Hello,

We mould and assemble toys and small household goods for other brands. Now we want one of our own: a humanoid remote control robot for children of eight and up, which also obeys a hand moved in front of its chest. We plan 200,000 a year.

It must look as if it takes steps, and it must turn, and travel forwards and backwards on hard floors at 0.15 m/s or more, among crumbs and hair. It must stand on a 7 degree slope with its arms in any pose and its hands empty. The child turns the head and bends the arms, hands and thumbs by hand. They must stay as set, also with a 20 g felt pen in each hand. Children will hold the body and shove the feet: 25 N level at a sole, from any side, or on both at once, may break nothing.

With its arms hanging it has to fit our display tray, 300 mm high, 170 wide and 100 deep, and weigh no more than 420 g. We want an hour of play per charge from one 3.7 V lithium cell, which our transport papers cover, and a recharge within three hours from a 5 V USB micro-B lead, whose plug body measures up to 10.6 x 8.5 mm. It must take commands from our present 38 kHz infrared remote.

EN 71-1 and EN IEC 62115 apply, and the cell may be reached only with a tool. The colours are white with blue trim and must not rub off. Our assembly lines are hand stations with electric screwdrivers, and our own workshop does the repairs.

We have a toolroom, machining, sheet metal and wire forming, zinc casting, plastics and rubber moulding, printing, painting and an electronics line, with suppliers for textiles, packaging, optics, motors, cells and standard hardware.

Regards,
Product management

---

**What the brief asks of the structure**

The tray and the 420 g limit lead to a figure 265 mm tall with an estimated mass of 375 g, or 3.7 N. Its centre of mass lies about 115 mm up, so the length of the feet decides whether it stands. The hardest load is the shove: 25 N at the sole, 142 mm below the hip axis, is 3.55 N m sideways. A hanging arm is easy by comparison.

**Stepping without walking**

A true walker stands on one foot at a time. With feet 72 mm apart, its hip must hold 3.7 N x 36 mm = 133 mN m. That is about the stall torque of a 9 g servo, so it needs the 20 g class. Six of those weigh 120 g against 33 g for two plain motors, and the robot grows to about 460 g.

I put four driven wheels under the soles instead and leave the legs passive. Each foot has its own motor, so the robot can steer. One motor for both feet would be lighter but could neither turn it nor move the feet in turn. When one foot rolls and the other stands, the hips swing and the eye sees a step. At 11 degrees each way a step carries the body 2 x 50 x sin 11° = 19 mm. For speed, both feet roll together.

The wheels are 24 mm across and stand 3 mm below the soles. The axles are 47.4 mm apart, as far as the toe screw and heel allow.

**Keeping a passive leg upright**

Thigh and link form a parallelogram between pelvis and shin, so the sole stays level. A coupling rod, pivoted in the middle of the pelvis, sends one thigh back as the other goes forward. Without it both thighs could fold the same way and the body would sink. Lugs on the hip stubs end the swing at 12 degrees.

The 25 N shove sizes the steel:

- Sideways, a 5 mm hip shaft runs inside both stubs as far as the thighs: 3,550 N mm / 12.3 mm³ = 289 MPa, if it carries everything.
- Fore and aft, the link's lever shrinks from 10 to 7.8 mm at the end of the stride, so it carries 25 x 92 / 7.8 = 295 N. Even if the acetal link were 4.4 mm wide throughout, it would buckle only near 400 N.
- The link's 4 mm shaft carries that load about 8.1 mm outside its boss: 295 x 8.1 / 6.28 = 380 MPa while the boss's end supports it. If only the straight part of the bore does, the lever is 12.4 mm and the stress 582 MPa.
- With both feet pushed alike, each end of the 4 mm rod takes 25 x 50 / 10.5 = 119 N, which gives 256 MPa beside its sleeve.

Shafts and rod are cold-drawn C45. Stubs, sleeve and links are acetal, which runs dry on steel and ABS.

**A drive that fits the shin**

A size 130 motor laid across the leg needs 37 mm with its shaft and terminals, and the shin has about 34 mm inside. So it stands along the shin, leaning 15 degrees, and an 8-tooth pinion turns a 28-tooth crown wheel. Two 10/32 compound gears follow, then an idler to each axle gear. The ratio is 3.5 x 3.2² x 2 = 71.7.

At 10,500 rpm the wheels turn at 146 rpm, or 0.18 m/s. The motor then gives 0.7 mN m. At an assumed 62% efficiency that is 31 mN m per foot, or 2.6 N at the treads. A 7 degree slope asks 3.7 x sin 7° = 0.45 N. The driver limits each motor to 0.6 A, which gives 42 mN m.

The gears are acetal and PA6 of module 0.5. All but the motor pinion and the axle gears turn on 2 mm steel pins. A closed ABS case keeps hair out. Its lid could spring open when the robot falls on its side, so a post in each shin half ends just short of the motor's cradle. Rubber treads are stretched 4% over acetal hubs.

**Joints that stay where a child leaves them**

Plain plastic friction fits would lose their grip with a tenth of wear. The neck, arm spread, elbow, wrist and thumb squeeze an O-ring instead. At the elbow a 1.5 mm cord sits in a 1.15 mm gap, so 0.1 mm of wear still leaves 0.25 mm of squeeze.

The arm's swing and spread carry most: 0.196 N x 90 mm for the pen and about 11 mN m for the arm make 29 mN m. For the swing, a 20-tooth wheel clicks over a spring-steel leaf. The leaf lies loose on ledges 21.2 mm apart. At 0.79 mm of deflection it presses with about 23.5 N at 870 MPa, and the detent holds about 100 mN m. Clicks fall every 18 degrees, with one where the arm hangs and one where it is level.

**Shells for 200,000 a year**

At this volume all outer shells are injection moulded in ABS, with walls of 1.6 mm, or 1.8 mm in the torso. Painted trim would wear, so the blue parts are separate mouldings, coloured through.

Torso and head part front and back, and the limbs part side to side. Holes either lie along the pull or are halved in the seam. Only the crown needs a side pin. Notch edges lean 3 degrees, because cavity and core shut on each other there. Screw bosses enter the opposite sleeves by 1 mm and locate the halves.

The hexagon axles are cut from drawn bar. The detent leaf is stamped, and the treads are compression moulded.

**Power, sensing and wires**

The cell is a 0.5 Ah high-rate pouch of 10.5 g with a 2 A protection board. Two motors at 0.6 A, the amplifier at 0.33 A and the rest at 0.06 A make 1.6 A. Behind the chest windows two infrared emitters flank the gesture receiver, and black tubes keep their light off it. The 38 kHz receiver has its own window below.

Motors, cell, speaker, switch, plugs, O-rings, dowels and 44 tapping screws are bought.

The motor leads lie in open notches near the knee and hip axes, so nobody threads them. Four wires pass through the neck's 6 mm bore. Seven hang in a loop between the main board and the sensor board, so the chest can stand 60 mm off while it is plugged in.

**Building and opening it**

Gear cases are filled and closed first. Thigh and shin then lie open together while the leads go in. The pelvis closes round its shafts, and each leg is pushed on and held by one hip screw, which also clamps the blue thigh cover. Cell, main board and leaves go into the rear torso, then pelvis, head and arms are laid in, and the chest closes on them.

For repair, four screws in the back free the chest and give access to the main board, and behind it to the cell. A gear case takes longer: the chest is opened to unplug its motor, then the leg must come off and be opened.

**Check against the brief**

- Tray: met, 265 x 152 x 86 mm of 300 x 170 x 100 with the arms hanging.
- Mass: met by estimate, 375 of 420 g.
- Speed: met at 3.7 V, 0.18 against 0.15 m/s rolling; for a nearly empty cell it is still to be worked out. Stepping is far slower, about 40 mm/s at two steps a second.
- Stepping look and turning: to be tested on the floor.
- Slope of 7 degrees: open, and to be tested once changed. I estimate 8 degrees with both arms straight out and 11 with them down. Play in the legs takes about a degree of that, so the feet must grow; the tray leaves 14 mm. Motor friction must also stop it rolling, against 0.45 x 12 / 2 / 71.7 = 0.04 mN m each, which is to be measured.
- 25 N at the soles: open, and to be tested once changed. The link's shaft may reach 582 MPa, about the yield of cold-drawn C45, so its straight bore must end nearer the link. The rod bears on a flat land only 1 mm long in the ABS thigh, by Hertz at about 220 MPa, which dents it; it needs a fitted acetal shoe. The ABS knee, at 25 x 92 = 2,300 N mm sideways, has yet to be calculated.
- Poses with a 20 g pen: to be tested. The elbow needs about 16 mN m and the spread about 29; both have the same ring and squeeze, and I expect at least 40 from each.
- One hour of play: to be tested. The average draw must stay below 0.5 A. At 1.6 A the cell lasts 19 minutes, so a play cycle must be worked out.
- Recharge in three hours: to be tested. 0.5 Ah at 0.25 A is two hours, plus the taper.
- USB plug: open, and to be tested once changed. The well is 12.4 x 8.8 mm, which leaves the largest plug 0.15 mm above and below. The board's screw holes alone can take 0.1 mm of that, so the well must be higher.
- Remote and hand gestures: to be tested for range.
- Crumbs and hair: to be tested. The gears are enclosed, but the wheel windows are open.
- EN 71-1 and EN IEC 62115: to be tested.
- Transport papers: open. The cell is made to order; the buyer must say whether they cover it.
- Hand stations: open. Chest band and forearm caps are heat-staked, and I have to ask whether the lines can do that.
- Cell behind screws, and coloured-through trim: met.

Some weak spots stay open. Play in the legs lets the body rock by about a degree. With arms out and a pen in each hand, a rug's edge or a wall can tip it, which calls for a longer wheelbase in those longer feet. Starts and stops are therefore ramped over 0.3 s, or 0.6 m/s². The two compound gears run acetal on acetal, which wears faster than a mixed pair, so their life must be tested before release. There is no holding brake.

design.py (build123d, millimetres) builds the pieces and their assembly, and ends with product, the parts list, where each made piece names the folder of its shop programs. Its other words: bodies: what moves as one, the first standing still; joins: how the copies of a body hold; joints: a tree, each at 0 in the pose drawn; stops: copies that meet at the end of a range; loops: pins that close a linkage; couples: gears, screws, belts and cables; followers: pushed along until they touch; rolls: how it runs on the floor; cables: drawn only; order: each copy with the way it comes from, and how far; show: about six seconds of the product at work; along: threaded on before the wire is fixed; bends: pressed aside as the other moves; yearly: how many are made in a year; spec: the ratings, loads, sizes and flows of such a product; drives: what moves each axis; tools: tool points with their payload. Part 1 of 3:

FILE: design.py
"""Gesture-control toy robot, 265 mm tall: moulded ABS shells, two geared wheel drives, coupled passive legs, arms posed by hand.

Every half shell is drawn on its own seam: x runs across it, y up the limb, and z, the pull of its mould, away from the seam.
"""

import math
from bisect import bisect
from functools import cache
from itertools import accumulate

from build123d import *


# ---- Moulding ----
WALL = 1.6
DRAFT = 1.0  # degrees, walls
PIN_DRAFT = 0.6  # degrees, bosses and ribs
SHUT_OFF = 3.0  # degrees, edges of notches on which cavity and core shut
FAR = 40  # beyond every shell, along its pull
PRESS = 0.05  # interference of the lenses, which a board traps as well
LENS_FLANGE, LENS_FLAT = 0.55, 0.45  # width of their flange, and depth of the flat in it that takes the gate
JOURNAL_RING, FACE_RING, THUMB_RING = (9, 1.5), (7, 1.5), (2, 1)  # O-rings that give the posed joints their friction: bore, cord
RING_JOURNAL, RING_BORE = 9.2, 11.7  # of neck and wrists: they squeeze their ring by 17%
FACE_GAP, THUMB_GAP = 1.15, 0.77  # squeeze the rings of spread, elbow and thumb by 23%
PEG_D = 2.6
STAKE_D, STAKE_HEAD = 2.45, (3.8, 0.8)  # a heat-staked peg in a hole of PEG_D
FLOOR = 1.3  # under a screw's head
SPIGOT = 1.0  # a boss stands so far into the opposite sleeve
SEAT = SPIGOT + FLOOR  # of a screw, from the seam
SMALL_SCREW = dict(d=2.2, length=6.5, head=4.2, high=1.8, pilot=1.75, boss=4.4, recess=4.7, sleeve=6.9)
LARGE_SCREW = dict(d=2.6, length=8, head=4.9, high=2.1, pilot=2.1, boss=5.2, recess=5.4, sleeve=7.6)
COVER_WELL = dict(LARGE_SCREW, boss=7.6, recess=7.6, sleeve=10.4)  # takes the hip stub's nose, and the thigh cover's cup round the hip screw
HIP_SEAT = 2 + FLOOR  # of that cup, from the seam
PIVOT_PLAY, BEARING_PLAY = 0.1, 0.15  # round the legs' steel pins, and round their moulded journals
INNER, OUTER = 0, 1  # halves of a limb
FRONT, REAR = 0, 1  # halves of head, torso and shoulder pad
LEFT, RIGHT = 1, -1

# ---- Axes ----
LEG_X = 29  # seam of each leg
HIP = (0, 142)
KNEE = (0, 92)
ANKLE = (18.5, 33.5)
STRIDE = 12  # degrees each way
CRANK = (10, -9.5)  # short side of the leg's parallelogram
LINK_TOP = (HIP[0] + CRANK[0], HIP[1] + CRANK[1])
LINK_FOOT = (KNEE[0] + CRANK[0], KNEE[1] + CRANK[1])
ROD_Z = 131.5
SHOULDER = (30.5, 205)  # middle of the pad's inner face
SHOULDER_TILT = 18
SPREAD = (0, 12.5)  # along the shoulder's axis
SPREAD_RANGE = (-8, 95)
ELBOW = (0, -33)  # below the spread pivot
WRIST = -68.5
ELBOW_BEND = 90
HEAD_Z = 240.6
NECK_TURN = 45

# ---- Skins. A row: height, from, to, depth of one half, depth of the other, fullness (2 is an ellipse) ----
THIGH = [(94.6, -17.3, 8.6, 14.6, 13.8, 3.3), (96.2, -18.6, 9.5, 16, 15, 3.3), (101, -18, 10.2, 16, 15, 3.2), (113, -17, 13.5, 15.6, 14.3, 3),
         (123, -16.6, 16.6, 15.3, 13, 2.8),
         (128, -16.5, 17.6, 14.5, 12.2, 2.8), (134, -16.2, 17.8, 11.9, 11.1, 2.8), (140, -15.3, 17.2, 11.2, 9.8, 2.8)]
THIGH_TOP = 153
SHIN = [(34, -5, 31, 16.2, 18.6, 3), (36.5, -8, 32.5, 16.4, 20.2, 3), (41, -9.4, 33.3, 16.5, 20.6, 3), (50, -9.8, 33.2, 16.6, 20.3, 3),
        (58, -10.4, 31.6, 16.6, 19.5, 3), (67, -11.7, 27.4, 16.7, 18.3, 3),
        (77, -14.4, 19, 16.8, 16.6, 3.2), (83, -16.9, 14.2, 16.6, 15.4, 3.4), (86.6, -18.4, 12, 16.2, 14.8, 3.5),
        (88.5, -17.2, 10.6, 15.2, 13.8, 3.5)]
FOOT = [(3, -36.5, 40.5, 16.6, 23.4, 3.2), (7, -40.8, 42.8, 19, 26.2, 3.2), (12, -40.8, 42.8, 18.9, 25.8, 3.2), (20, -39, 41.8, 17.8, 23.4, 3.1),
        (27, -35.8, 40, 16.6, 21.3, 3),
        (30.5, -33, 38.8, 15.8, 19.4, 2.8), (33, -24, 37.8, 15.3, 17.4, 2.8), (35, -12, 37, 15, 16.2, 2.8), (38, -5.5, 35.4, 14.4, 15.5, 2.8),
        (45, -3, 31, 13, 14.5, 2.7)]
SOLE_CAPS = [(3.8, -36, 40, 16, 22.8, 3.2), (7.4, -42, 44, 20, 27.3, 3.2), (12, -42.2, 44, 19.9, 26.9, 3.2), (19.5, -40.6, 43, 19, 24.9, 3.1),
             (22.6, -36.6, 40, 16.2, 21.4, 3.1)]
INSTEP = [(31, -19, 2, 9, 9, 2.6), (36, -14.5, 2, 8.2, 8.2, 2.6), (40, -11.6, 2, 7.8, 7.8, 2.8), (45, -10.4, 2, 7.2, 7.2, 3.4)]
PELVIS = [(126.3, -3, 6, 4, 4, 2.6), (127.3, -7.5, 10.5, 8.8, 8.8, 2.8), (129.8, -12, 14.6, 12.2, 12.2, 3.2), (134, -16.3, 18.4, 16.2, 16.2, 4),
          (139, -18.8, 20.8, 17.2, 17.2, 4.5), (146, -20.2, 21.8, 17.3, 17.3, 5),
          (153.4, -20.6, 22, 17.3, 17.3, 5)]
CHEST = [(158, -24.6, 24.6, 22.6, 23.6, 2.8), (165.5, -27.4, 27.4, 23.2, 24.8, 2.8), (172, -31, 31, 24.4, 25.6, 2.8),
         (180, -33.2, 33.2, 26.3, 26, 2.8), (188, -34.3, 34.3, 27.2, 26, 2.8), (194, -34.6, 34.6, 27.4, 25.9, 2.8),
         (202, -33, 33, 27, 25.5, 2.8), (210, -30.6, 30.6, 24.8, 23.8, 2.8), (215, -28.8, 28.8, 20.6, 21, 2.9), (217.7, -27.4, 27.4, 14.5, 16.5, 3.2)]
WAIST = [(154.5, -25.3, 25.3, 20.4, 22.2, 3), (172, -25.5, 25.5, 20.6, 22.4, 3)]
BELT = [(134, -26, 26, 19.6, 23, 3), (139, -26.2, 26.2, 21.4, 23, 3), (146, -26.4, 26.4, 22.5, 23.2, 3), (154, -26.7, 26.7, 22.9, 23.6, 3),
        (159.5, -26.7, 26.7, 22.9, 23.6, 3), (163, -24.4, 24.4, 19.6, 21.2, 3)]
PAD = [(0, -12.4, 12.4, 13, 13, (4, 2.3)), (1.6, -13.3, 13.5, 14, 14, (4, 2.3)), (6, -13.4, 13.4, 14.6, 14.6, (4, 2.3)),
       (13, -13.1, 14.1, 15.2, 15.2, (3.6, 2.4)), (18, -11.7, 13.8, 15, 15, (3.4, 2.5)),
       (22.4, -8.8, 13.3, 14.2, 14.2, (3.2, 2.6)), (25.4, -4.6, 10, 12.4, 12.4, (3, 2.8)), (26.8, -0.5, 5.5, 9.6, 9.6, 3)]
ARM_TONGUE = [(-17, -6.2, 6.2, 6, 6, 3.4), (-10, -6.2, 6.2, 6.6, 6.6, 3.4), (-4, -6.2, 6.2, 7.8, 7.8, 3.4), (0, -6.2, 6.2, 8.2, 8.2, 3.4)]
UPPER_ARM = [(-33, -8.6, 9.8, 9, 9, 3), (-24, -9.6, 10.5, 9.9, 9.9, 3), (-15.6, -11.4, 11.2, 10.8, 10.8, 2.8), (-14.4, -10.4, 10.2, 9.9, 9.9, 2.8)]
FOREARM = [(-65.4, -11.3, 11.3, 10.3, 10.3, 2.8), (-60, -11.3, 11.4, 10.3, 10.3, 2.8), (-52, -10.4, 11.5, 10.1, 10.1, 3),
           (-43, -8.6, 11.4, 9.6, 9.6, 3.2), (-33, -8, 10.6, 9.2, 9.2, 3.2)]
CUFF = [(-68.2, -11, 11, 9.8, 9.8, 2.8), (-64.6, -12.4, 12.4, 11.3, 11.3, 2.8), (-62, -12.3, 12.3, 11.2, 11.2, 2.8),
        (-60.2, -11.9, 11.9, 10.8, 10.8, 2.8)]
HAND_BACK = [(-15.8, -12, 12, 0, 8.6, 4), (-8, -12.3, 12.3, 0, 9.9, 4), (-2, -12.2, 12.2, 0, 9.6, 4), (-0.3, -11.2, 11.2, 0, 8.6, 4)]
PALM = [(-11, -11.9, 11.9, 2.4, 0, 4), (-8.6, -12.2, 12.2, 5.6, 0, 4), (-5.5, -12.3, 12.3, 8.8, 0, 4), (-2, -12.2, 12.2, 8.7, 0, 4),
        (-0.3, -11.2, 11.2, 7.8, 0, 4)]
HEAD = [(0, 22.5), (5, 21.9), (10, 20.2), (15, 17.4), (20, 14.4), (23.5, 12.7), (26.2, 11.8)]  # along the ears' line: distance, radius
HEAD_END = 27

# ---- Thigh and knee. A corner: across, height, radius ----
TONGUE = [(-13.5, 99), (-13, 93), (-9.5, 84.8, 5), (7.3, 84.8, 7), (7.3, 99)]
TONGUE_W = (9.8, 7.7)
KNEE_D = 20
KNEE_W = (17.3, 15.7)
KNEE_GAP = 0.5
KNEE_RINGS = [[(10, 12)], [(8.6, 11), (15, 16.4)]]  # grooves in the inner and outer boss
KNEE_DISH = (26, 0.45)  # the crescent round the outer boss: diameter, depth
THIGH_NOTCH_TOP = (123.3, 111)  # behind the knee, at its floor
SHIN_NOTCH = (-14.1, 24, 84.6, 108)  # the fork for the thigh's tongue, at its floor
THIGH_SCREWS = [(-6.6, 118.6), (0, 125)]  # under the cover
COVER = [(-4.2, 146.3, 4.1), (-4.2, 141), (-6.3, 136, 9), (-5.2, 125.5, 4), (-14, 118, 4), (-8.6, 112.6, 3.4), (-0.9, 116.6, 6), (6.6, 111.6, 3.4),
         (11.8, 117.4, 4), (5.1, 125.5, 4), (6.3, 136, 9), (4.2, 141), (4.2, 146.3, 4.1)]
COVER_T = 2.8
COVER_PEG = (4.8, 118)
WIRE_WAY = (8.5, 143)  # the motor leads cross from thigh to pelvis here, in two notches that are open to the rims
WIRE_WAY_W = 2.5  # at their narrow end
WIRE_FORK = (-4.2, 80.6, 3.4)  # pinches the motor's leads below the knee
LINK_W = (0.8, 6.4)  # the link lies so far inboard of the seam
LINK_HUB_W = 11.2  # its upper eye reaches through the thigh's wall
LINK_EYE = 6.4
LINK_L = HIP[1] - KNEE[1]
LINK_SHAFT_D, LINK_SHAFT_L = 4, 64  # its steel pivot in the pelvis
LINK_DOWEL_D, LINK_DOWEL_L = 3, 16  # and in the shin
LINK_DOWEL_W = -(sum(LINK_W) + LINK_DOWEL_L) / 2
LINK_DOWEL_PRESS = 0.03  # in the outer half
LINK_BOSS, LINK_SEAT = 7, 10  # where the shaft enters the pelvis's boss, and where its lead-in ends, from the middle
LINK_LAND, LINK_NOSE = 13, 17.3  # where the straight part of its bore ends, and the boss itself, in the thigh's slot
LINK = [(2.2, 0), (2.2, 9), (3, 15.5, 2), (2.2, 32), (2.2, LINK_L)]  # one half, widest behind the knee
LINK_POCKET, LINK_WEB = (-0.75, 0.75, 5, LINK_L - 5, 0.7), 1.8  # cored from both sides to an I

# ---- Lower leg ----
ANKLE_D = 21
ANKLE_W = (19.3, 25.6)
ANKLE_RINGS = [[(10, 12)], [(10, 12), (16.2, 17.6)]]
SHIN_SCREWS = [(-37.2, 14.8), (-5.4, 42.4), (35.4, 28)]
TOE_CAP = [(-50, 0), (0, 0), (0, 12, 8), (-8, 21.6, 12), (-20, 23.5), (-50, 23.5)]
HEEL_CAP = [(19, 0), (50, 0), (50, 19.5), (26, 18.5, 7), (19, 9, 6)]
ORNAMENT = [(-8, 66.5), (-6.5, 69.3), (-4, 68), (-1.5, 65.3), (2.4, 64.9), (5, 68), (7.7, 70.3), (9.9, 68), (7.8, 63.2), (7.2, 58.4), (9.4, 56),
            (13.2, 58.8), (17, 64), (20.3, 65.8), (22.8, 63), (21.2, 59.4), (14.9, 56.5),
            (10, 52.2), (9.3, 47.8), (10.6, 43.5), (8.8, 40.2), (6, 41.8), (5.4, 47.2), (2.7, 49.4), (-1.1, 47.2), (-4.2, 44.6), (-6.6, 47),
            (-6.4, 50.2), (-3, 51.6), (2, 52.7), (3.8, 56.5), (3, 61), (-3, 61), (-7, 62.5)]
INSTEP_CAP = (-22.8, 32.7)  # middle of its base
INSTEP_CAP_SIZE = (20.4, 16.6, 4.6)
INSTEP_SLOPE = 11
INSTEP_EAR, INSTEP_GROOVE = 1.3, 1.9  # beyond the cap's side; the gate's vestige stands in the room between them

# ---- Wheel drive, in the leg's frame ----
WHEEL_D = 24
WHEEL_W = (0.5, 13.5)
WHEEL_WINDOW = 21  # in the sole, at its narrow end
HUB_D = 19
HUB_FLOOR = 1.2  # keeps the axle in
HUB_WEB, HUB_CORNER = 1.4, 0.7  # thickness of the web, and the radius in which it meets rim and boss
TREAD_BORE = 18.2  # stretched by 4% on the hub
AXLES = [(-22.2, WHEEL_D / 2), (25.2, WHEEL_D / 2)]  # as far apart as toe screw and heel allow
AXLE_AF = 2.5
AXLE_L = 26
MODULE = 0.5
SHIFT = 0.4
MOTOR_TEETH, CROWN_TEETH, PINION_TEETH, GEAR_TEETH, IDLER_TEETH, AXLE_TEETH = 8, 28, 10, 32, 36, 20
GEAR_RATIO = CROWN_TEETH / MOTOR_TEETH * (GEAR_TEETH / PINION_TEETH) ** 2 * AXLE_TEETH / PINION_TEETH
STAGE = MODULE * (PINION_TEETH + GEAR_TEETH) / 2
IDLER_STAGE = MODULE * (PINION_TEETH + IDLER_TEETH) / 2
AXLE_STAGE = MODULE * (AXLE_TEETH + IDLER_TEETH) / 2
IDLER_SLANT = 16
CASE_SEAM = -1.2
CASE_WALL = 1.1
CASE_CORNER = CASE_WALL / 2  # radius of its inside corners; outside they are one wall larger
LAYERS = [-12, -9.8, -7.6]  # inboard faces of third gear (and idlers), second gear and crown wheel
GEAR_T, PINION_T = 1.8, 2.3
CROWN_FACE = CASE_SEAM - 2.8 - LAYERS[2]  # of the crown wheel's disc, from its foot
CROWN_TOOTH, CROWN_HUB = 1.1, (3.7, 5.3)  # height of a tooth; diameter and length of the hub
CROWN_FLOAT = 0.03  # over its boss, and over the rib that backs its rim under the pinion
PINION_L, PINION_HUB = 4, (4.4, 1)
PINION_BORE = 1.96  # on the motor's 2 mm shaft, which is ordered with a knurl
GEAR_PIN, GEAR_PIN_L = 2, 10
MOTOR_LEAN = 15
MOTOR_AT = 12.5  # front of the can, from the crown wheel's axis
MOTOR_D, MOTOR_FLATS, MOTOR_L, MOTOR_BOSS, MOTOR_SHAFT = 20.1, 15.1, 25, 6.1, 2  # size 130
CASE_SCREWS = [(-3, 32.5), (22.8, 29.1)]
CASE_MOUNT = ((AXLES[0][0] + AXLES[1][0]) / 2, 9)
CASE_PEG = 3.4
CASE_BACK = LAYERS[0] - 0.5 - CASE_WALL  # the gear case's inboard face
MOUNT_SEAT = -CASE_BACK + FLOOR
LID_T = -CASE_SEAM
JOURNAL_D = 4.8
MOTOR_TAB = 6.6
STEADY_W = MOTOR_FLATS / 2 + CASE_WALL + 0.15  # a post of each shin half ends so far from the case's seam, at the motor's cradle
TREAD_RIBS = 24


def polar(at, r, degrees):
    return at[0] + r * math.cos(math.radians(degrees)), at[1] + r * math.sin(math.radians(degrees))


IDLERS = [polar(AXLES[0], AXLE_STAGE, IDLER_SLANT), polar(AXLES[1], AXLE_STAGE, 180 - IDLER_SLANT)]
THIRD = ((AXLES[0][0] + AXLES[1][0]) / 2, IDLERS[0][1] + math.sqrt(IDLER_STAGE**2 - ((IDLERS[1][0] - IDLERS[0][0]) / 2) ** 2))
SECOND = polar(THIRD, STAGE, 44)
CROWN = polar(SECOND, STAGE, 55)
STEADY = polar(CROWN, MOTOR_AT + MOTOR_L / 2, 90 + MOTOR_LEAN)  # the middle of the motor

# ---- Pelvis ----
STUB_D = 10
STUB_FLATS = 8
STUB_SHOULDER, STUB_KEY_END = 17.6, 25.4  # from the middle of the body
STUB_FLANGE = (9.1, 12.1)
STUB_FLANGE_D = 13
STUB_LUG = (4, 9.4)  # width and reach
HIP_SHAFT_D, HIP_SHAFT_L = 5, 48
ROD_D, ROD_L = 4, 42
ROD_KNURL = 7  # in its middle, where the sleeve grips it
ROD_GRIP = 17  # where it bears in a thigh's slot, from the middle
ROD_SLEEVE_D, ROD_PIVOT = 6.6, (4, 9.8)  # its two pins: diameter, length over both
PIN_COLLAR = (5.4, 1.2)  # rod and link shaft are pressed home against it
COLLAR = (12.6, 15.7)  # half width, half depth
PELVIS_SCREWS = [(-12.5, 147.5), (14.3, 147)]

# ---- Torso ----
TORSO_WALL = 1.8
TORSO_BASE = 153.5
PELVIS_CREASE = (131, 131.9)  # across the front of the pelvis, below the apron
NECK_FLOOR = 214.7
NECK_D = 16.4
TORSO_SCREWS = [(-16, 210), (16, 210), (-17, 161.5), (17, 161.5)]
BAND = [(12.5, 190, 12), (20, 195, 3.5), (40, 179), (40, 172.4), (26.6, 172.4, 3), (18.5, 180, 6), (6, 176.8, 25)]  # one half, drawn on past the flank
BAND_END = (0, 178, 14.6)  # its ends lie in a plane through this point
BAND_END_LEAN = 12  # square ends, where a round one would run out to a feather edge
BAND_PEGS, BAND_BOSS = [(-21, 186), (21, 186)], 20
BUTTON = (0, 201)
BUTTON_D = 10.6
BUTTON_FLANGE, BUTTON_FLAT = 12.8, 0.8  # its gate lies on a flat, so far inside the flange's rim
BUTTON_LAND, BUTTON_LAND_GAP = (1.4, 3.5, 1, 2), 0.15  # of the chest, along that flat: from, to, thickness, height
BUTTON_PLAY, SWITCH_TRAVEL = 0.3, 0.25
BUTTON_TRAVEL = BUTTON_PLAY + SWITCH_TRAVEL
WINDOWS = [(-10.5, 184), (0, 184), (10.5, 184)]
WINDOW_D = 8
REMOTE_WINDOW = (0, 169.3)
REMOTE_WINDOW_D = 4.6
WINDOW_SEATS, REMOTE_SEAT, BUTTON_SEAT = [23.9, 24.4, 23.9], 22, 24.4  # where their flanges bear
SHIELD_W = (20.8, 21.9)  # the light shield's plate
SWITCH_H = 7
SWELLING = [(9.4, 178), (7.2, 162, 6.4)]  # one half, round the remote's window
APRON = [(12.6, TORSO_BASE), (12.4, 142.2, 1), (7.5, 137.5, 1)]  # one half
APRON_T = 1.3
HEMS = [[(6, 159.6, 9), (13, 165.4, 4), (45, 166.4)], [(45, 165.4)]]  # half of the chest's lower edge, front and rear
BELT_TOPS = [[(30, 164.5), (16, 156.8, 30)], [(30, 163.5)]]
SHOULDER_RING = 32.6  # the round seat behind each pad
BOARD_T = 1.6
SENSOR_BOARD_W = 16.5  # its front face
SENSOR_SCREWS = [(-11, 197), (11, 197)]
MAIN_BOARD_W = 12.2  # its rear face
MAIN_SCREWS = [(-15.5, 171), (15.5, 171), (0, 206.2)]
USB = (0, 171.2)  # micro-B
USB_WELL = 20.4
CELL = (37, 25, 6)  # size 602535
CELL_AT = (0, 189.6)
CELL_W = 14.5
CELL_PAD, CELL_PAD_T = (28, 19), 1

# ---- Shoulder, arm and hand ----
ROOT_D = 10
ROOT_SQUARE = 4.2  # half diagonal
DETENT_S = (-7.9, -4.1)
DETENT_R, DETENT_DEPTH, DETENT_TEETH = 7.5, 0.6, 20  # a multiple of four teeth, so the wheel goes on its square in any way
CLICK = 360 / DETENT_TEETH
ROOT_TIP = (5.6, -10.4)  # an inner journal: diameter and end
STRIP = (23, 5.4, 0.4)
STRIP_SPAN = 21.2
STRIP_BEND, STRIP_R, STRIP_FLANK = 35, 1.6, 0.45  # of its nose: degrees, inner radius, straight between the bends
STRIP_S, STRIP_W = -5.4, 7.6  # its middle along the shoulder's axis, and its face behind that
PAD_SLOT = 6.6
PAD_PILLOW = (-5.4, 10.5, 8.4, 23.4, 5)  # the raised panel on its front and rear
SPREAD_W = 6.35  # half width over the upper arm's rubbing faces
RUB_D = 9.6
ELBOW_W = 6.2
ELBOW_FACE = 9.7  # of the forearm's ears
ELBOW_D = 15.2
ELBOW_SPLIT = 42  # the upper arm's share of the bend
UPPER_ARM_SCREW = (0, -19.6)
FOREARM_SCREW = (0, -57.6)
FOREARM_CAP = (0.6, -51.6)
FOREARM_CAP_SIZE = (10, 14.4, 3)
CAP_SEAT = 9.2
CAP_BOSS = 5.4
WRIST_FLANGE = 14.4
WRIST_GROOVE = (0.1, 2.1)
HAND_SCREW = (5.8, -5.4)
FINGER = [(5.8, -13.5), (5.4, -18), (3.2, -23), (-0.6, -27), (-5, -28.9), (-10, -29.8), (-16, -30.6)]  # depth, height
FINGER_SET = [(-1.5, 0.5), (0.2, 0), (0, 0.3), (-1.4, 1.6)]  # how far each finger stands out, and how much shorter it is
FINGER_PITCH = 5.6
FINGER_SIZE = (6.2, 5.2)
THUMB = (-4.6, -5.4, -5.6)  # across, height, depth of its pivot
THUMB_T = 5.6
THUMB_JOINTS = [([(-2.7, 0.7), (2.5, -0.7), (-1.9, -8.6, 1.4), (-8, -6.4, 1.4)], 2.7),
                ([(-7.8, -6.2, 1.2), (-2.2, -6.4, 1.2), (-1.4, -12, 1.2), (-7.2, -12.8, 1.2)], 2.4),
                ([(-6.8, -11.6, 1.2), (-1.8, -10.6, 1.2), (1.2, -16.6, 1.6), (-2.8, -18.8, 1.8)], 1.7)]  # outline and height of each
THUMB_POCKET = [(-2.4, -2.6, 0.5), (-0.6, -3.4, 0.5), (-3.4, -7.6, 1), (-3.1, -12, 0.5), (-5.6, -12, 0.5), (-6, -7, 1)]
THUMB_RANGE = (-25, 66.5)

# ---- Head ----
EYES = [(-10, -1.8), (10, -1.8)]
EYE_D = 7.6
EYE_SEAT = 16.4
EYE_FACE = Pos(0, 0, 3.9) * Rot(0, 24, 0)  # follows the cheek
MOUTH = -12.6
EAR_D = 17.8
EAR_BRIM = HEAD_END - 2.8
NECK_SHOULDER = NECK_FLOOR + 0.1 - HEAD_Z
NECK_FLANGE = NECK_FLOOR - TORSO_WALL - 0.3 - HEAD_Z
NECK_LUG = (8, 9, 12.5)  # width, and reach of its shoulders and of its tip
NECK_STOP = NECK_LUG[0] / 2 * math.cos(math.radians(NECK_TURN)) + NECK_LUG[1] * math.sin(math.radians(NECK_TURN))  # its flanks, from the axis
GRILLE_ROWS = [(-2.4, 7), (-5.4, 6), (-8.4, 5), (-11.2, 4)]  # height and count
GRILLE = [(3.2 * (k - (count - 1) / 2), y) for y, count in GRILLE_ROWS for k in range(count)]
HEAD_SCREWS = [(-19.8, 0.5), (19.8, 0.5)]
CROWN_EDGE = [(10, 5.4), (8.6, 1.6)]  # half width and height of the panel's lower edge, front and rear
CROWN_SIDE = (16.5, 16.6)
CROWN_PEG = (0, 2.8)
CROWN_LUG = 5  # in front of the seam
CROWN_EAR = (11.8, 15.2, 0.7, 6.5)  # a lug under each side, in the seam: from, to, half thickness, foot
CROWN_STOP = (13.4, 21, 7.6, 8.8)  # the ribs of both shells that close on it
CROWN_PROUD = 0.6
CREST = (14, 1.9, -13.5, 21.5)  # width, height, and where it starts and ends
EYE_BOARD_W = 13.6  # its front face
EYE_SCREW = (0, -4.2)
SPEAKER = (0, -2)
SPEAKER_W = 11  # its rim, behind the seam
SPEAKER_D, SPEAKER_H, SPEAKER_RIM, SPEAKER_RIM_H, SPEAKER_TRAY, SPEAKER_FLOOR, SPEAKER_CUP, SPEAKER_VENT = 28, 5, 2, 0.6, 2.6, 22, 13.5, 2.2
SPEAKER_TAG = (SPEAKER_FLOOR + SPEAKER_CUP) / 4

# ---- Boards ----
MAIN_BOARD = [(20, 167, 1.5), (20, 198, 1), (8, 209.8, 1), (-8, 209.8, 1), (-20, 198, 1), (-20, 167, 1.5)]
SENSOR_BOARD = [(6, 164.8, 1), (6, 171, 1), (15.5, 177, 1), (15.5, 205.5, 1.5), (-15.5, 205.5, 1.5), (-15.5, 177, 1), (-6, 171, 1), (-6, 164.8, 1)]
EYE_BOARD = [(-13, -7.6, 1), (13, -7.6, 1), (13, 1, 1), (-13, 1, 1)]
BOARD_HOLE = 2.4
MAIN_PLUGS = {"cell": (15.6, 176.8), "left motor": (-15.4, 185.2), "right motor": (-15.4, 178), "sensors": (0, 199.8), "eyes": (15.4, 188.2),
              "speaker": (13.8, 196.6)}
SENSOR_PLUG = (0, 191.6)
EYE_PLUG = (8, -3.4)
SENSOR_LOOP = 158.5  # the sensor leads hang down to here, which makes them 80 long
# Plugs. Ends: beyond the outer pins; pocket: back, front and key, from the socket's middle
GH = dict(pitch=1.25, end=2.25, deep=4.25, high=4.05, plug_end=1.25, head_end=1.25, mated=7.3, pocket=(-1.4, 1, 1.5))  # JST GH
PH = dict(pitch=2, end=1.95, deep=4.5, high=6, plug_end=1.4, head_end=1.9, mated=8, pocket=(-1.4, 1, 1.5))  # JST PH
SH = dict(pitch=1, end=1.5, deep=2.9, high=4.25, plug_end=1, head_end=1.5, mated=6.3, pocket=(-1, 0.7, 1))  # JST SH
# Ways and series. On the main board only the two motors share a plug, and their pins are alike; the eyes' third way is empty, as a key.
PLUGS = {"cell": (2, PH), "left motor": (2, GH), "right motor": (2, GH), "sensors": (7, GH), "eyes": (3, SH), "speaker": (2, SH),
         "sensor board": (7, GH), "eye board": (2, GH)}


# ---- Features that the mouldings share ----
def slope(degrees):
    return math.tan(math.radians(degrees))


def mirrored(half):
    """A whole outline from its half at +x."""
    return [*half, *((-c[0], *c[1:]) for c in reversed(half) if c[0])]


def rect(x0, x1, y0, y1, r=0):
    return [(x0, y0, r), (x1, y0, r), (x1, y1, r), (x0, y1, r)]


def outline(corners, z=0, grow=0):
    """A closed wire through corners (x, y, radius), grown all round."""
    points = [Vector(c[0], c[1], z) for c in corners]
    turn = math.copysign(1, sum(a.X * b.Y - b.X * a.Y for a, b in zip(points, points[1:] + points[:1])))
    bends = []
    for k, p in enumerate(points):
        u, v = (p - points[k - 1]).normalized(), (points[(k + 1) % len(points)] - p).normalized()
        bend = math.atan2(u.cross(v).Z, u.dot(v))
        p = p + Vector(u.Y + v.Y, -u.X - v.X) * (turn * grow / (1 + u.dot(v)))
        r = max(corners[k][2] + grow * math.copysign(1, bend * turn), 0.1) if corners[k][2:] and corners[k][2] else 0
        run = r * math.tan(abs(bend) / 2)
        bends.append((p - u * run, p + (v - u).normalized() * (r / math.cos(bend / 2) - r) if r else None, p + v * run))
    edges = []
    for (start, middle, end), following in zip(bends, bends[1:] + bends[:1]):
        edges += [Edge.make_three_point_arc(start, middle, end)] if middle is not None else []
        edges.append(Edge.make_line(end, following[0]))
    return Wire(edges)


def prism(corners, z0, z1, draft=0.0, grow=0.0):
    """The outline at z0, drawn out to z1; a positive draft widens it on the way."""
    if not draft:
        return Solid.extrude(Face(outline(corners, z0, grow)), (0, 0, z1 - z0))
    return Solid.make_loft([outline(corners, z0, grow), outline(corners, z1, grow + abs(z1 - z0) * slope(draft))], ruled=True)


def notch(corners, deep, grow=0.0, past=1.0):
    """A notch in a shell's rim: the outline is its floor, from which it widens to past the seam."""
    return prism(corners, deep + grow, -past, SHUT_OFF, grow)


def post(at, d, z0, z1, draft=0.0):
    """A round post of diameter d at z0; a positive draft widens it toward z1."""
    base = Plane((*at, z0), x_dir=(0.8, 0.6, 0), z_dir=(0, 0, z1 - z0))
    high = abs(z1 - z0)
    return Solid.make_cone(d / 2, d / 2 + high * slope(draft), high, base) if draft else Solid.make_cylinder(d / 2, high, base)


def turned(profile, at=(0, 0)):
    """A profile of (radius, z) revolved about an upright axis."""
    return Solid.revolve(Face(Wire.make_polygon([(at[0] + 0.8 * r, at[1] + 0.6 * r, z) for r, z in profile])), 360, Axis((*at, 0), (0, 0, 1)))


def journal(profile):
    """The half above the seam of a profile of (radius, y) revolved about the y axis."""
    return Solid.revolve(Face(Wire.make_polygon([(-r, y, 0) for r, y in profile])), 180, Axis.Y)


def bore(d, y0, y1):
    """A round hole along the y axis, in the seam."""
    return Solid.make_cylinder(d / 2, y1 - y0, Plane((0, y0, 0), x_dir=(0, 0, -1), z_dir=(0, 1, 0)))


def rib(corners, z0):
    return prism(corners, z0, FAR, PIN_DRAFT)


def pilot(at, screw=SMALL_SCREW, z0=0, deep=None):
    """The hole of a tapping screw, from its mouth at z0; it narrows, for draft."""
    r, deep = screw["pilot"] / 2, deep or 9 * screw["pilot"]
    return turned([(0, z0 - 2), (r, z0 - 2), (r, z0), (r - deep * slope(PIN_DRAFT), z0 + deep), (0, z0 + deep)], at)


def boss(at, screw=SMALL_SCREW, z0=0):
    """A boss for a tapping screw, cored down to the wall."""
    return post(at, screw["boss"], z0 or -SPIGOT, FAR, PIN_DRAFT) - pilot(at, screw, z0)


def tie(at, toward, wide, z0=-SPIGOT):
    """Fills the slit between a boss and the wall that lies toward that angle."""
    return Pos(*at) * Rot(0, 0, toward) * rib(rect(1.3, 7, -wide / 2, wide / 2), z0)


def spigot(at, screw=SMALL_SCREW):
    """The end of a boss that enters the opposite sleeve, with a lead-in on both edges."""
    r, hole = screw["boss"] / 2, screw["pilot"] / 2
    return turned([(hole, 0), (r, 0), (r, 0.3 - SPIGOT), (r - 0.3, -SPIGOT), (hole + 0.2, -SPIGOT), (hole, 0.2 - SPIGOT)], at)


def sleeve(at, screw=SMALL_SCREW):
    return post(at, screw["sleeve"], -SPIGOT, FAR, PIN_DRAFT)


def recess(at, screw=SMALL_SCREW, seat=SEAT):
    """The well, clearance hole and spigot socket of a screw."""
    well, hole, socket = screw["recess"] / 2, screw["d"] / 2 + 0.15, screw["boss"] / 2 + 0.08
    return turned([(0, -1), (socket, -1), (socket, seat - FLOOR), (hole, seat - FLOOR), (hole, seat), (well, seat),
                   (well + FAR * slope(PIN_DRAFT), seat + FAR), (0, seat + FAR)], at)


def stud(at, z0, z1, d):
    """A round pin with its chamfered tip at z0."""
    return turned([(0, z0), (d / 2 - 0.3, z0), (d / 2, z0 + 0.3), (d / 2, z1), (0, z1)], at)


def staked_peg(at, face, root):
    """A peg through a boss, its end melted to a head on the boss's far face."""
    r, (head, high) = STAKE_D / 2, STAKE_HEAD
    return turned([(0, face - high), (head / 2 - 0.2, face - high), (head / 2, face - high + 0.2), (head / 2, face), (r, face), (r, root), (0, root)], at)


def moulded_peg(at, face, root):
    """The same peg before it is staked."""
    head, high = STAKE_HEAD
    return stud(at, face - high * (head / STAKE_D) ** 2, root, STAKE_D)


def gate_flat(x):
    """Cuts a flat on a round flange whose face is z = 0; the gate's vestige stands there, clear of the flange's seat."""
    return prism(rect(x, FAR, -FAR, FAR), -FAR, 1)


def less(shape, *others):
    return shape.cut(*others)


def common(shape, other):
    return Compound(shape.intersect(other).solids())


def above_seam(shape, z=0):
    return common(shape, Solid.make_box(600, 600, 100, Plane((-300, -300, z))))


def other_hand(part):
    with BuildPart() as piece:
        add(part)
        mirror(about=Plane.XY, mode=Mode.REPLACE)
    return piece.part


# ---- Sculpted skins ----
def dome(row, tip, across=1.0):
    """Rows that close a skin from this row up to the height tip."""
    y, x0, x1, d0, d1, n = row
    middle, half = (x0 + x1) / 2, (x1 - x0) / 2
    return [(y + (tip - y) * math.sqrt(1 - f * f), middle - half * (1 - across * (1 - f)), middle + half * (1 - across * (1 - f)), d0 * f, d1 * f, n)
            for f in (0.93, 0.8, 0.6, 0.4, 0.2)]


def blend(rows):
    """Rows at fine steps, on curves that pass through the given ones and never overshoot them."""
    steps = [math.hypot(b[0] - a[0], max(abs(v - u) for u, v in zip(a[1:5], b[1:5]))) for a, b in zip(rows, rows[1:])]
    rates = [[(v - u) / h for u, v in zip(a, b)] for a, b, h in zip(rows, rows[1:], steps)]
    slopes = [rates[0], *([2 * p * q / (p + q) if p * q > 0 else 0 for p, q in zip(a, b)] for a, b in zip(rates, rates[1:])), rates[-1]]
    fine = []
    for k, h in enumerate(steps):
        for t in (i / math.ceil(h * 8) for i in range(math.ceil(h * 8))):
            fine.append([(1 + 2 * t) * (1 - t) ** 2 * a + t * (1 - t) ** 2 * h * p + t * t * (3 - 2 * t) * b + t * t * (t - 1) * h * q
                         for a, b, p, q in zip(rows[k], rows[k + 1], slopes[k], slopes[k + 1])])
    return [*fine, list(rows[-1])]


def sunk(fine, inset):
    """The rows of a surface that lies so far under the given one (or over it, if negative)."""
    if not inset:
        return fine
    heights, way, out = [r[0] for r in fine], math.copysign(1, inset), []
    low, high = heights[0] + max(inset, 0), heights[-1] - max(inset, 0)
    for y in (low + (high - low) * (h - heights[0]) / (heights[-1] - heights[0]) for h in heights):
        near = [(r, math.sqrt(max(inset**2 - (r[0] - y) ** 2, 0)))
                for r in fine[max(bisect(heights, y - abs(inset)) - 1, 0):bisect(heights, y + abs(inset)) + 1]]
        sizes = [s * way * min(s * way * r[i] - reach for r, reach in near) for i, s in ((1, -1), (2, 1), (3, 1), (4, 1))]
        out.append([y, *sizes, *fine[bisect(heights, y) - 1][5:]])
    return out


def section(row, half, tilt):
    """The arch of one half at a row. Its feet lie just past the seam, and its sides lean in for draft."""
    y, x0, x1, deep = *row[:3], max(row[3 + half], 0.6) + 1
    middle, wide, lean = (x0 + x1) / 2, (x1 - x0) / 2, slope(1.5 * DRAFT) * deep
    fine = []
    for k in range(401):
        t = k * math.pi / 400
        n = row[5] + (row[6] - row[5]) * (1 + math.cos(t)) / 2
        rise = math.sin(t) ** (2 / n) if 0 < k < 400 else 0
        fine.append(Vector(middle + (wide - lean * (rise - 1 / deep)) * math.copysign(abs(math.cos(t)) ** (2 / n), math.cos(t)),
                           y + tilt * (deep * rise - 1), deep * rise - 1))
    run = [0, *accumulate((b - a).length for a, b in zip(fine, fine[1:]))]
    spots = [(bisect(run, s := run[-1] * k / 14) - 1, s) for k in range(1, 14)]
    points = [fine[0], *(fine[i] + (fine[i + 1] - fine[i]) * ((s - run[i]) / (run[i + 1] - run[i])) for i, s in spots), fine[-1]]
    ways = [Vector(-lean, way * tilt * deep, way * deep).normalized() * (run[-1] / 14) for way in (1, -1)]
    return Wire([Edge.make_spline(points, ways, parameters=list(range(15)), scale=False), Edge.make_line(points[-1], points[0])])


def skin(rows, half, inset=0.0):
    """One half of a smooth body through rows, with draft on both its ends; with inset, the same under a wall that thick."""
    fine = sunk(blend([(*r[:5], *(r[5] if isinstance(r[5], tuple) else (r[5], r[5]))) for r in rows]), inset)
    run = [0, *accumulate(math.hypot(b[0] - a[0], 1.5 * max(abs(v - u) for u, v in zip(a[1:5], b[1:5]))) for a, b in zip(fine, fine[1:]))]
    count, arches = min(3 * len(rows), 30), []
    for k in range(count + 1):
        i = min(bisect(run, run[-1] * k / count), len(run) - 1) - 1
        t = (run[-1] * k / count - run[i]) / (run[i + 1] - run[i])
        row = [a + (b - a) * t for a, b in zip(fine[i], fine[i + 1])]
        arches.append(section(row, half, slope(DRAFT) * (1 - 2 * (row[0] - fine[0][0]) / (fine[-1][0] - fine[0][0]))))
    return above_seam(Solid.make_loft(arches))


def oval_dome(long, wide, high, z=0):
    """A shallow oval dome that stands on z."""
    rings = [Wire([Edge.make_ellipse(long / 2 * f, wide / 2 * f, Plane.XY.offset(z + high * (1 - f**2.4)))])
             for f in (1, 0.9, 0.75, 0.55, 0.35, 0.15)]
    return Solid.make_loft(rings)


def oval(long, wide, z0, z1):
    return Solid.extrude(Face(Wire([Edge.make_ellipse(long / 2, wide / 2, Plane.XY.offset(z0))])), (0, 0, z1 - z0))


def disc(at, d, z0, z1, inset=0.0):
    """A round boss with a chamfered edge, as at knee, ankle and elbow."""
    r, top = d / 2 - inset, z1 - inset
    edge = r - (top - z0) * slope(DRAFT)
    return turned([(0, z0), (r, z0), (edge, top - 0.9), (edge - 0.9, top), (0, top)], at)


def ring_groove(at, d0, d1, z):
    return turned([(d0 / 2, z + 0.1), (d0 / 2 + 0.3, z - 0.45), (d1 / 2 - 0.3, z - 0.45), (d1 / 2, z + 0.1)], at)


# ---- Thigh ----
@cache
def thigh_skin(half, inset=0.0):
    return skin(THIGH + dome(THIGH[-1], THIGH_TOP), half, inset)


@cache
def thigh_body(half, inset=0.0):
    with BuildPart() as thigh:
        add(thigh_skin(half, inset))
        add(prism(TONGUE, 0, TONGUE_W[half] - inset, -DRAFT, -inset))
        add(post(KNEE, KNEE_D + 2 * (KNEE_GAP + inset), TONGUE_W[half] - inset, FAR, DRAFT), mode=Mode.SUBTRACT)
    return thigh.part


def thigh_notches(half, grow=0.0):
    """The back of the knee is open for the link, its underside for the motor leads, and the inner half lets those out at the hip."""
    y, z = WIRE_WAY
    top = THIGH_NOTCH_TOP[half]
    knee = notch([(-8.9, 80), (24, 80), (24, top), (7.1, top), (7.1, 104), (-8.9, 104)], (LINK_W[1] + 0.6, 2)[half], grow)
    if half == OUTER:
        return [knee, notch(rect(-8.6, -0.6, 80.6, 88), WIRE_FORK[2] + 2, grow, 0.9)]
    return [knee, notch(rect(y - WIRE_WAY_W / 2, 24, z - WIRE_WAY_W / 2, z + WIRE_WAY_W / 2, 1), 13)]


def swept_slot(at, d, z0, z1):
    """The slot in a thigh that clears a pin of the pelvis over the whole stride."""
    r, angle = math.dist(at, HIP), math.degrees(math.atan2(at[1] - HIP[1], at[0] - HIP[0]))
    with BuildPart() as slot:
        with BuildSketch(Plane.XY.offset(z0)):
            SlotArc(Edge.make_three_point_arc(*(polar(HIP, r, angle + a) for a in (-STRIDE - 0.5, 0, STRIDE + 0.5))), d)
        extrude(amount=z1 - z0)
    return slot.part


def knee_hole(half):
    """Runs on the shin's sleeve, whose draft it follows."""
    return post(KNEE, SMALL_SCREW["sleeve"] + 2 * (3 + SPIGOT) * slope(PIN_DRAFT) + BEARING_PLAY, 3, TONGUE_W[half] + 1, PIN_DRAFT)


def stub_key(z0, z1, play=0.0, draft=-PIN_DRAFT):
    """The stub's end, which tapers from its shoulder at z0. Its two flats face fore and aft, and leave it its full height against splay."""
    return common(post(HIP, STUB_D - 0.2 + play, z0, z1, draft),
                  prism(rect(HIP[0] - STUB_FLATS / 2, HIP[0] + STUB_FLATS / 2, HIP[1] - STUB_D, HIP[1] + STUB_D), z0, z1, draft, play / 2))


def rod_slot():
    """The coupling rod's end bears on a short land; the slot flares to both sides, to let it in and to let it swivel."""
    land, r = LEG_X - ROD_GRIP, ROD_D / 2
    edge = lambda w, flare: outline(rect(-r - 0.1 - flare, r + 0.1 + flare, ROD_Z - r - 0.6, ROD_Z + r + 0.3, 0.8), w, abs(w - land) * slope(DRAFT))
    return Solid.make_loft([edge(6, 0.8), edge(land - 0.55, 0), edge(land + 0.45, 0), edge(land + 4, 1.5)], ruled=True)

@cache
def make_left_thigh_outer():
    with BuildPart() as shell:
        add(thigh_body(OUTER))
        add(less(thigh_body(OUTER, WALL), sleeve(HIP, COVER_WELL), *map(sleeve, THIGH_SCREWS), post(COVER_PEG, 5, 7, FAR, PIN_DRAFT)),
            mode=Mode.SUBTRACT)
        add([recess(HIP, COVER_WELL, HIP_SEAT), *map(recess, THIGH_SCREWS), post(COVER_PEG, PEG_D, 3, FAR)], mode=Mode.SUBTRACT)
        add([knee_hole(OUTER), *thigh_notches(OUTER)], mode=Mode.SUBTRACT)
    return shell.part


@cache
def make_right_thigh_inner():
    key = LEG_X - STUB_SHOULDER
    frame = rib(rect(-4.2, 6, THIGH_SCREWS[1][1] + 1.5, HIP[1] - 4.5), 7.5)  # backs the rod's slot
    with BuildPart() as shell:
        add(thigh_body(INNER))
        add(less(thigh_body(INNER, WALL), post(HIP, STUB_D + 2.8, 5, FAR, PIN_DRAFT), frame, *map(boss, THIGH_SCREWS)), mode=Mode.SUBTRACT)
        add([spigot(at) for at in THIGH_SCREWS])
        add([stub_key(key, 3, 0.1), stub_key(key - 1.2, key + 1, 0.1, 25)], mode=Mode.SUBTRACT)  # with a lead-in
        add([rod_slot(), swept_slot(LINK_TOP, LINK_EYE + 0.4, 3, FAR)], mode=Mode.SUBTRACT)
        add([knee_hole(INNER), *thigh_notches(INNER)], mode=Mode.SUBTRACT)
    return shell.part


@cache
def make_left_thigh_cover():
    """The hip screw clamps its cup, and a peg clocks it."""
    with BuildPart() as cover:
        add(common(prism(COVER, 5, 20, -2 * DRAFT, 0.3), thigh_skin(OUTER, 0.7 - COVER_T)))  # rim
        add(common(prism(COVER, 4, 20, -4 * DRAFT, -0.1), thigh_skin(OUTER, -COVER_T)))
        add(post(HIP, LARGE_SCREW["sleeve"] + 0.2, 6, 12.3, -DRAFT))
        add(thigh_skin(OUTER, -0.25), mode=Mode.SUBTRACT)
        add([post(HIP, COVER_WELL["recess"] - 0.2, HIP_SEAT, 10.4, PIN_DRAFT), stud(COVER_PEG, 7.4, 14.8, PEG_D - 0.15)])
        add([post(HIP, LARGE_SCREW["recess"], HIP_SEAT + FLOOR, FAR, PIN_DRAFT), post(HIP, LARGE_SCREW["d"] + 0.3, 0, 6)], mode=Mode.SUBTRACT)
    return cover.part


def make_leg_link():
    """Runs inside the thigh from the pelvis to the shin, and keeps the sole level; it bears 470 N without buckling, which is 40 N on the sole.
    Its hub lies in the thigh's slot, in view, and its funnel finds the link shaft."""
    thick, hub, r = LINK_W[1] - LINK_W[0], LINK_HUB_W - LINK_W[0], (LINK_SHAFT_D + PIVOT_PLAY) / 2
    middle = thick / 2
    with BuildPart() as link:
        for face in (0, thick):
            add([prism(mirrored(LINK), middle, face, -PIN_DRAFT), post((0, 0), LINK_EYE, middle, face, -PIN_DRAFT),
                 post((0, LINK_L), LINK_EYE, middle, face and hub, -PIN_DRAFT)])
        add([prism(rect(*LINK_POCKET), middle + way * LINK_WEB / 2, middle + way * thick, DRAFT) for way in (-1, 1)], mode=Mode.SUBTRACT)
        add(pin_bore(0, thick, LINK_DOWEL_D + PIVOT_PLAY), mode=Mode.SUBTRACT)
        add(turned([(0, 0), (r + 0.2, 0), (r, 0.2), (r, thick), (r + 0.15, hub - 1), (r + 0.6, hub), (0, hub)], (0, LINK_L)), mode=Mode.SUBTRACT)
    return link.part


# ---- Shin and foot ----
@cache
def shin_body(half, inset=0.0):
    with BuildPart() as shin:
        add(skin(SHIN, half, inset))
        add(skin(FOOT, half, inset))
        add(skin(INSTEP, half, inset))
        add([disc(KNEE, KNEE_D, 0, KNEE_W[half], inset), disc(ANKLE, ANKLE_D, 0, ANKLE_W[half], inset)])
    return shin.part


@cache
def shin_outside(half):
    caps = skin(SOLE_CAPS, half)
    with BuildPart() as shin:
        add(shin_body(half))
        add([common(caps, prism(edge, -1, FAR, -DRAFT)) for edge in (TOE_CAP, HEEL_CAP)])
    return shin.part


def instep_plane():
    """The instep cap's base, in the frame of either half of the foot."""
    return Pos(*INSTEP_CAP) * Rot(0, 0, INSTEP_SLOPE) * Rot(-90, 0, 0)


def shin_notches(half, grow=0.0):
    """The knee's fork, the opening for the instep cap, and the wheels' windows in the outer half."""
    long, wide, _ = INSTEP_CAP_SIZE
    instep = instep_plane() * oval(long + 0.3 + 2 * grow, wide + 0.3 + 2 * grow, -6 - grow, 5)
    notches = [notch(rect(*SHIN_NOTCH), TONGUE_W[half] + KNEE_GAP, grow),
               instep.split(Plane(instep_plane() * Pos(0, 0, 4) * Rot(SHUT_OFF, 0, 0)), Keep.BOTTOM)]
    wheels = [notch(rect(x - WHEEL_WINDOW / 2, x + WHEEL_WINDOW / 2, 0.5, 7.5), WHEEL_W[1] + 0.8, grow) for x, _ in AXLES]
    eye = notch(rect(LINK_FOOT[0] - 2.9, 23.5, LINK_FOOT[1] - 2.1, 86), LINK_W[1] + 0.15, grow, 0.9)  # room for the link's lower eye
    return notches + (wheels if half == OUTER else [eye])


def instep_seat():
    """A pad under the instep, and the groove in it that traps the cap's ear."""
    long, wide, _ = INSTEP_CAP_SIZE
    place = Pos(*INSTEP_CAP) * Rot(0, 0, INSTEP_SLOPE)
    return place * prism(rect(-4.2, 4.2, -4.7, 3), -1, FAR, PIN_DRAFT), place * prism(rect(-3, 3, -3.55, -2.15), -1, wide / 2 + INSTEP_GROOVE, -PIN_DRAFT)


def boss_rings(half):
    return [*(ring_groove(KNEE, *ring, KNEE_W[half]) for ring in KNEE_RINGS[half]),
            *(ring_groove(ANKLE, *ring, ANKLE_W[half]) for ring in ANKLE_RINGS[half])]


def link_post(z0, z1=FAR):
    return post(LINK_FOOT, LINK_DOWEL_D + 2.4, z0, z1, PIN_DRAFT)


def dowel_hole(z0, z1, play):
    """Takes one end of the link's dowel, from a lead-in at z0 to a shoulder at z1; the post is cored on beyond it."""
    r, floor = (LINK_DOWEL_D + play) / 2, max(z1 + 0.3, 10)
    return turned([(0, z0 - 1), (r + 0.3, z0 - 1), (r + 0.3, z0), (r, z0 + 0.4), (r, z1), (r - 0.3, z1), (r - 0.4, floor), (0, floor)], LINK_FOOT)


def knee_dish():
    wide, deep = KNEE_DISH
    return post(KNEE, wide, 11, FAR, 4 * DRAFT) - post(KNEE, KNEE_D + 0.2, 10, FAR + 1) - skin(SHIN, OUTER, deep)


def wire_fork():
    x, y, z = WIRE_FORK
    return rib(rect(x - 2.6, x + 2.6, y - 0.6, y + 0.6), z - 2.4) - prism(rect(x - 0.5, x + 0.5, y - 2, y + 2), z + 1.4, -1, PIN_DRAFT)


@cache
def make_left_shin_outer():
    pad, groove = instep_seat()
    sockets = [post(at, CASE_PEG + 2.2, 0.05, FAR, PIN_DRAFT) - post(at, CASE_PEG + 0.2, -1, FAR + 1, -PIN_DRAFT) for at in (CASE_MOUNT, SECOND)]
    steady = post(STEADY, 5.6, STEADY_W + CASE_SEAM, FAR, PIN_DRAFT) - post(STEADY, 3.6, 0, FAR + 1, -PIN_DRAFT)  # keeps the gear lid shut over the motor
    with BuildPart() as shell:
        add(shin_outside(OUTER))
        add(common(skin(SHIN, OUTER, -0.5), Solid.extrude(Face(Wire([Edge.make_spline([Vector(*p, 5) for p in ORNAMENT], periodic=True)])),
                                                          (0, 0, FAR))))
        add(less(shin_body(OUTER, WALL), *map(boss, SHIN_SCREWS), tie(SHIN_SCREWS[1], 180, 4), pad, *sockets, steady, wire_fork()), mode=Mode.SUBTRACT)
        add([*shin_notches(OUTER), groove], mode=Mode.SUBTRACT)
        add(knee_dish(), mode=Mode.SUBTRACT)
        add(common(shin_body(OUTER, WALL / 2), Compound([sleeve(KNEE) - pilot(KNEE, deep=KNEE_W[OUTER] - WALL), link_post(0.2 - LINK_W[0])])))
        add([*(spigot(at) for at in (*SHIN_SCREWS, KNEE)), link_post(0.2 - LINK_W[0], 0)])
        add([dowel_hole(0.2 - LINK_W[0], LINK_DOWEL_W + LINK_DOWEL_L, -LINK_DOWEL_PRESS), *boss_rings(OUTER)], mode=Mode.SUBTRACT)
    return shell.part


@cache
def make_right_shin_inner():
    pad, groove = instep_seat()
    steady = post(STEADY, 4, STEADY_W - CASE_SEAM, FAR, PIN_DRAFT)  # bears on the motor's cradle
    with BuildPart() as shell:
        add(shin_outside(INNER))
        add(less(shin_body(INNER, WALL), *map(sleeve, SHIN_SCREWS), pad, steady, post(CASE_MOUNT, SMALL_SCREW["sleeve"], -CASE_BACK, FAR, PIN_DRAFT)),
            mode=Mode.SUBTRACT)
        add([*shin_notches(INNER), groove], mode=Mode.SUBTRACT)
        add(common(shin_body(INNER, WALL / 2), Compound([sleeve(KNEE), link_post(LINK_W[1] + 0.2)])))
        add([*map(recess, (*SHIN_SCREWS, KNEE)), common(recess(CASE_MOUNT, seat=MOUNT_SEAT), post(CASE_MOUNT, 10, MOUNT_SEAT - FLOOR + 0.01, FAR)),
             post(CASE_MOUNT, 2.5, 10, MOUNT_SEAT)], mode=Mode.SUBTRACT)
        add([dowel_hole(LINK_W[1] + 0.2, 0.2 - LINK_DOWEL_W, 0.04), *boss_rings(INNER)], mode=Mode.SUBTRACT)
    return shell.part


def make_instep_cap():
    long, wide, high = INSTEP_CAP_SIZE
    with BuildPart() as cap:
        add([oval_dome(long, wide, high), oval(long, wide, -2.9, 0)])
        add(prism(rect(-2.7, 2.7, -wide / 2 - INSTEP_EAR, wide / 2 + INSTEP_EAR, 0.8), -3.4, -2.3))  # two ears, trapped by the foot's halves
        add([oval_dome(long - 2.8, wide - 2.8, high - 1.4), oval(long - 2.8, wide - 2.8, -4, 0)], mode=Mode.SUBTRACT)
    return cap.part


# ---- Gears: module 0.5, 20 degrees; pinions are shifted out and wheels in by the same amount ----
def gear(teeth, shift, z0, z1, addendum=0.9):
    pitch, angle = MODULE * teeth / 2, math.radians(20)
    base, root, tip = pitch * math.cos(angle), pitch - MODULE * (1.25 - shift), pitch + MODULE * (addendum + shift)
    involute = lambda a: math.tan(a) - a
    half = lambda r: math.degrees((MODULE * (math.pi / 2 + 2 * shift * math.tan(angle)) - 0.06) / (2 * pitch) + involute(angle) - involute(math.acos(min(base / r, 1))))
    start, edges = max(base, root + 0.05), []
    for k in range(teeth):
        at = lambda r, side, k=k: Vector(*polar((0, 0), r, k * 360 / teeth + side * half(r)), z0)
        for side in (-1, 1):
            edges += [Edge.make_line(at(root, side), at(start, side)), Edge.make_three_point_arc(at(start, side), at((start + tip) / 2, side),
                    at(tip, side))]
        edges += [Edge.make_line(at(tip, -1), at(tip, 1)), Edge.make_line(at(root, 1), at(root, -1, k + 1))]
    return Solid.extrude(Face(Wire(edges)), (0, 0, z1 - z0))


def pin_bore(z0, z1, d=GEAR_PIN + 0.12):
    return turned([(0, z0), (d / 2 + 0.2, z0), (d / 2, z0 + 0.2), (d / 2, z1 - 0.2), (d / 2 + 0.2, z1), (0, z1)])


def hex_bore(z0, z1):
    """Grips the axle; it has a lead-in at z0."""
    corners, way = [polar((0, 0), (AXLE_AF - 0.06) / math.sqrt(3), 60 * k) for k in range(6)], math.copysign(1, z1 - z0)
    return prism(corners, z0 + 0.3 * way, z1) + prism(corners, z0 + 0.3 * way, z0 - 0.1 * way, 30)


def make_motor_pinion():
    """Its plain hub, toward the motor, takes the gate and keeps the teeth from splitting on the shaft."""
    wide, long = PINION_HUB
    with BuildPart() as pinion:
        add([gear(MOTOR_TEETH, SHIFT, 0, PINION_L, 0.8), post((0, 0), wide, -long, 0)])
        add(pin_bore(-long, PINION_L, PINION_BORE), mode=Mode.SUBTRACT)
    return pinion.part


def make_crown_wheel():
    """The contact ratio with the motor's pinion is 1.2, with all play taken up."""
    r, (wide, long), root, tip = MODULE * CROWN_TEETH / 2, CROWN_HUB, 0.1 - CROWN_FACE, -CROWN_FACE - CROWN_TOOTH
    tooth = Rot(0, 90, 0) * prism([(root, -0.58), (tip, -0.155), (tip, 0.155), (root, 0.58)], r - 0.2, r + 1.1)
    with BuildPart() as wheel:
        add(gear(PINION_TEETH, SHIFT, 0, PINION_T))
        add([post((0, 0), 2 * r + 2.5, PINION_T, CROWN_FACE), post((0, 0), wide, CROWN_FACE, long)])
        with PolarLocations(0, CROWN_TEETH):
            add(tooth)
        add(pin_bore(0, long, GEAR_PIN + PIVOT_PLAY), mode=Mode.SUBTRACT)
    return wheel.part


def make_compound_gear():
    with BuildPart() as wheel:
        add([gear(PINION_TEETH, SHIFT, 0, PINION_T), gear(GEAR_TEETH, -SHIFT, PINION_T, PINION_T + GEAR_T, 1)])
        add(pin_bore(0, PINION_T + GEAR_T), mode=Mode.SUBTRACT)
    return wheel.part


def make_idler():
    with BuildPart() as wheel:
        add(gear(IDLER_TEETH, -SHIFT, 0, GEAR_T, 1))
        add(pin_bore(0, GEAR_T), mode=Mode.SUBTRACT)
    return wheel.part


def make_axle_gear():
    """Its sleeve runs in both halves of the gear case, and drives the hexagon axle."""
    shoulder, end, r = CASE_SEAM - 0.15 - LAYERS[0], WHEEL_W[0] - 0.1 - LAYERS[0], JOURNAL_D / 2
    with BuildPart() as wheel:
        add(gear(AXLE_TEETH, SHIFT, 0, GEAR_T))
        add(turned([(0, -1.6), (r - 0.3, -1.6), (r, -1.3), (r, 0.5), (r + 0.7, 0.5), (r + 0.55, shoulder), (r, shoulder), (r, end - 0.3),
                    (r - 0.3, end), (0, end)]))
        add(hex_bore(end, -2), mode=Mode.SUBTRACT)
    return wheel.part


def make_axle():
    with BuildPart() as axle:
        with BuildSketch():
            RegularPolygon(AXLE_AF / 2, 6, major_radius=False)
        extrude(amount=AXLE_L)
    return axle.part


def make_wheel_hub():
    wide, r = WHEEL_W[1] - WHEEL_W[0], HUB_D / 2
    middle = wide / 2
    web = (middle - HUB_WEB / 2, middle + HUB_WEB / 2)
    with BuildPart() as hub:
        add(turned([(0, 0), (2.6, 0), (2.7, web[0]), (r - 1.3, web[0]), (r - 1.2, 0), (r - 0.1, 0),
                    (r, middle - 0.9), (r + 0.3, middle - 0.6), (r + 0.3, middle + 0.6), (r, middle + 0.9),  # a ring that bites into the tread
                    (r - 0.1, wide), (r - 1.2, wide), (r - 1.3, web[1]), (2.7, web[1]), (2.6, wide), (0, wide)]))
        fillet(hub.faces().filter_by(Plane.XY).filter_by_position(Axis.Z, 1, wide - 1).edges(), HUB_CORNER)
        add(hex_bore(0, wide - HUB_FLOOR), mode=Mode.SUBTRACT)
    return hub.part


def make_tread():
    """A ribbed rubber ring, drawn as moulded, before it is stretched over the hub."""
    wide, r, hole = WHEEL_W[1] - WHEEL_W[0], WHEEL_D / 2, TREAD_BORE / 2
    with BuildPart() as tread:
        add(turned([(hole, 0), (r - 1.2, 0), (r, 1.2), (r, wide - 1.2), (r - 1.2, wide), (hole, wide)]))
        with PolarLocations(r, TREAD_RIBS, start_angle=180 / TREAD_RIBS):
            Box(0.9, 1, 3 * wide, mode=Mode.SUBTRACT)
    return tread.part


# ---- Gear case: the tray reaches inboard from the case's seam, the lid outboard ----
def hull(circles):
    """Corners of a band round circles (centre, radius), given anticlockwise."""
    normals = [math.degrees(math.atan2(b[1] - a[1], b[0] - a[0]) - math.acos((r - s) / math.dist(a, b)))
               for (a, r), (b, s) in zip(circles, circles[1:] + circles[:1])]
    corners = []
    for (at, r), before, after in zip(circles, normals[-1:] + normals, normals):
        turn = (after - before) % 360
        corners.append((*polar(at, r / math.cos(math.radians(turn / 2)), before + turn / 2), r))
    return corners


CASE_LOW = hull([(AXLES[0], 7.2), (AXLES[1], 7.2), (IDLERS[1], 10.9), (IDLERS[0], 10.9)])
CASE_HIGH = hull([(THIRD, 10.1), (SECOND, 10), (CROWN, 9.8)])
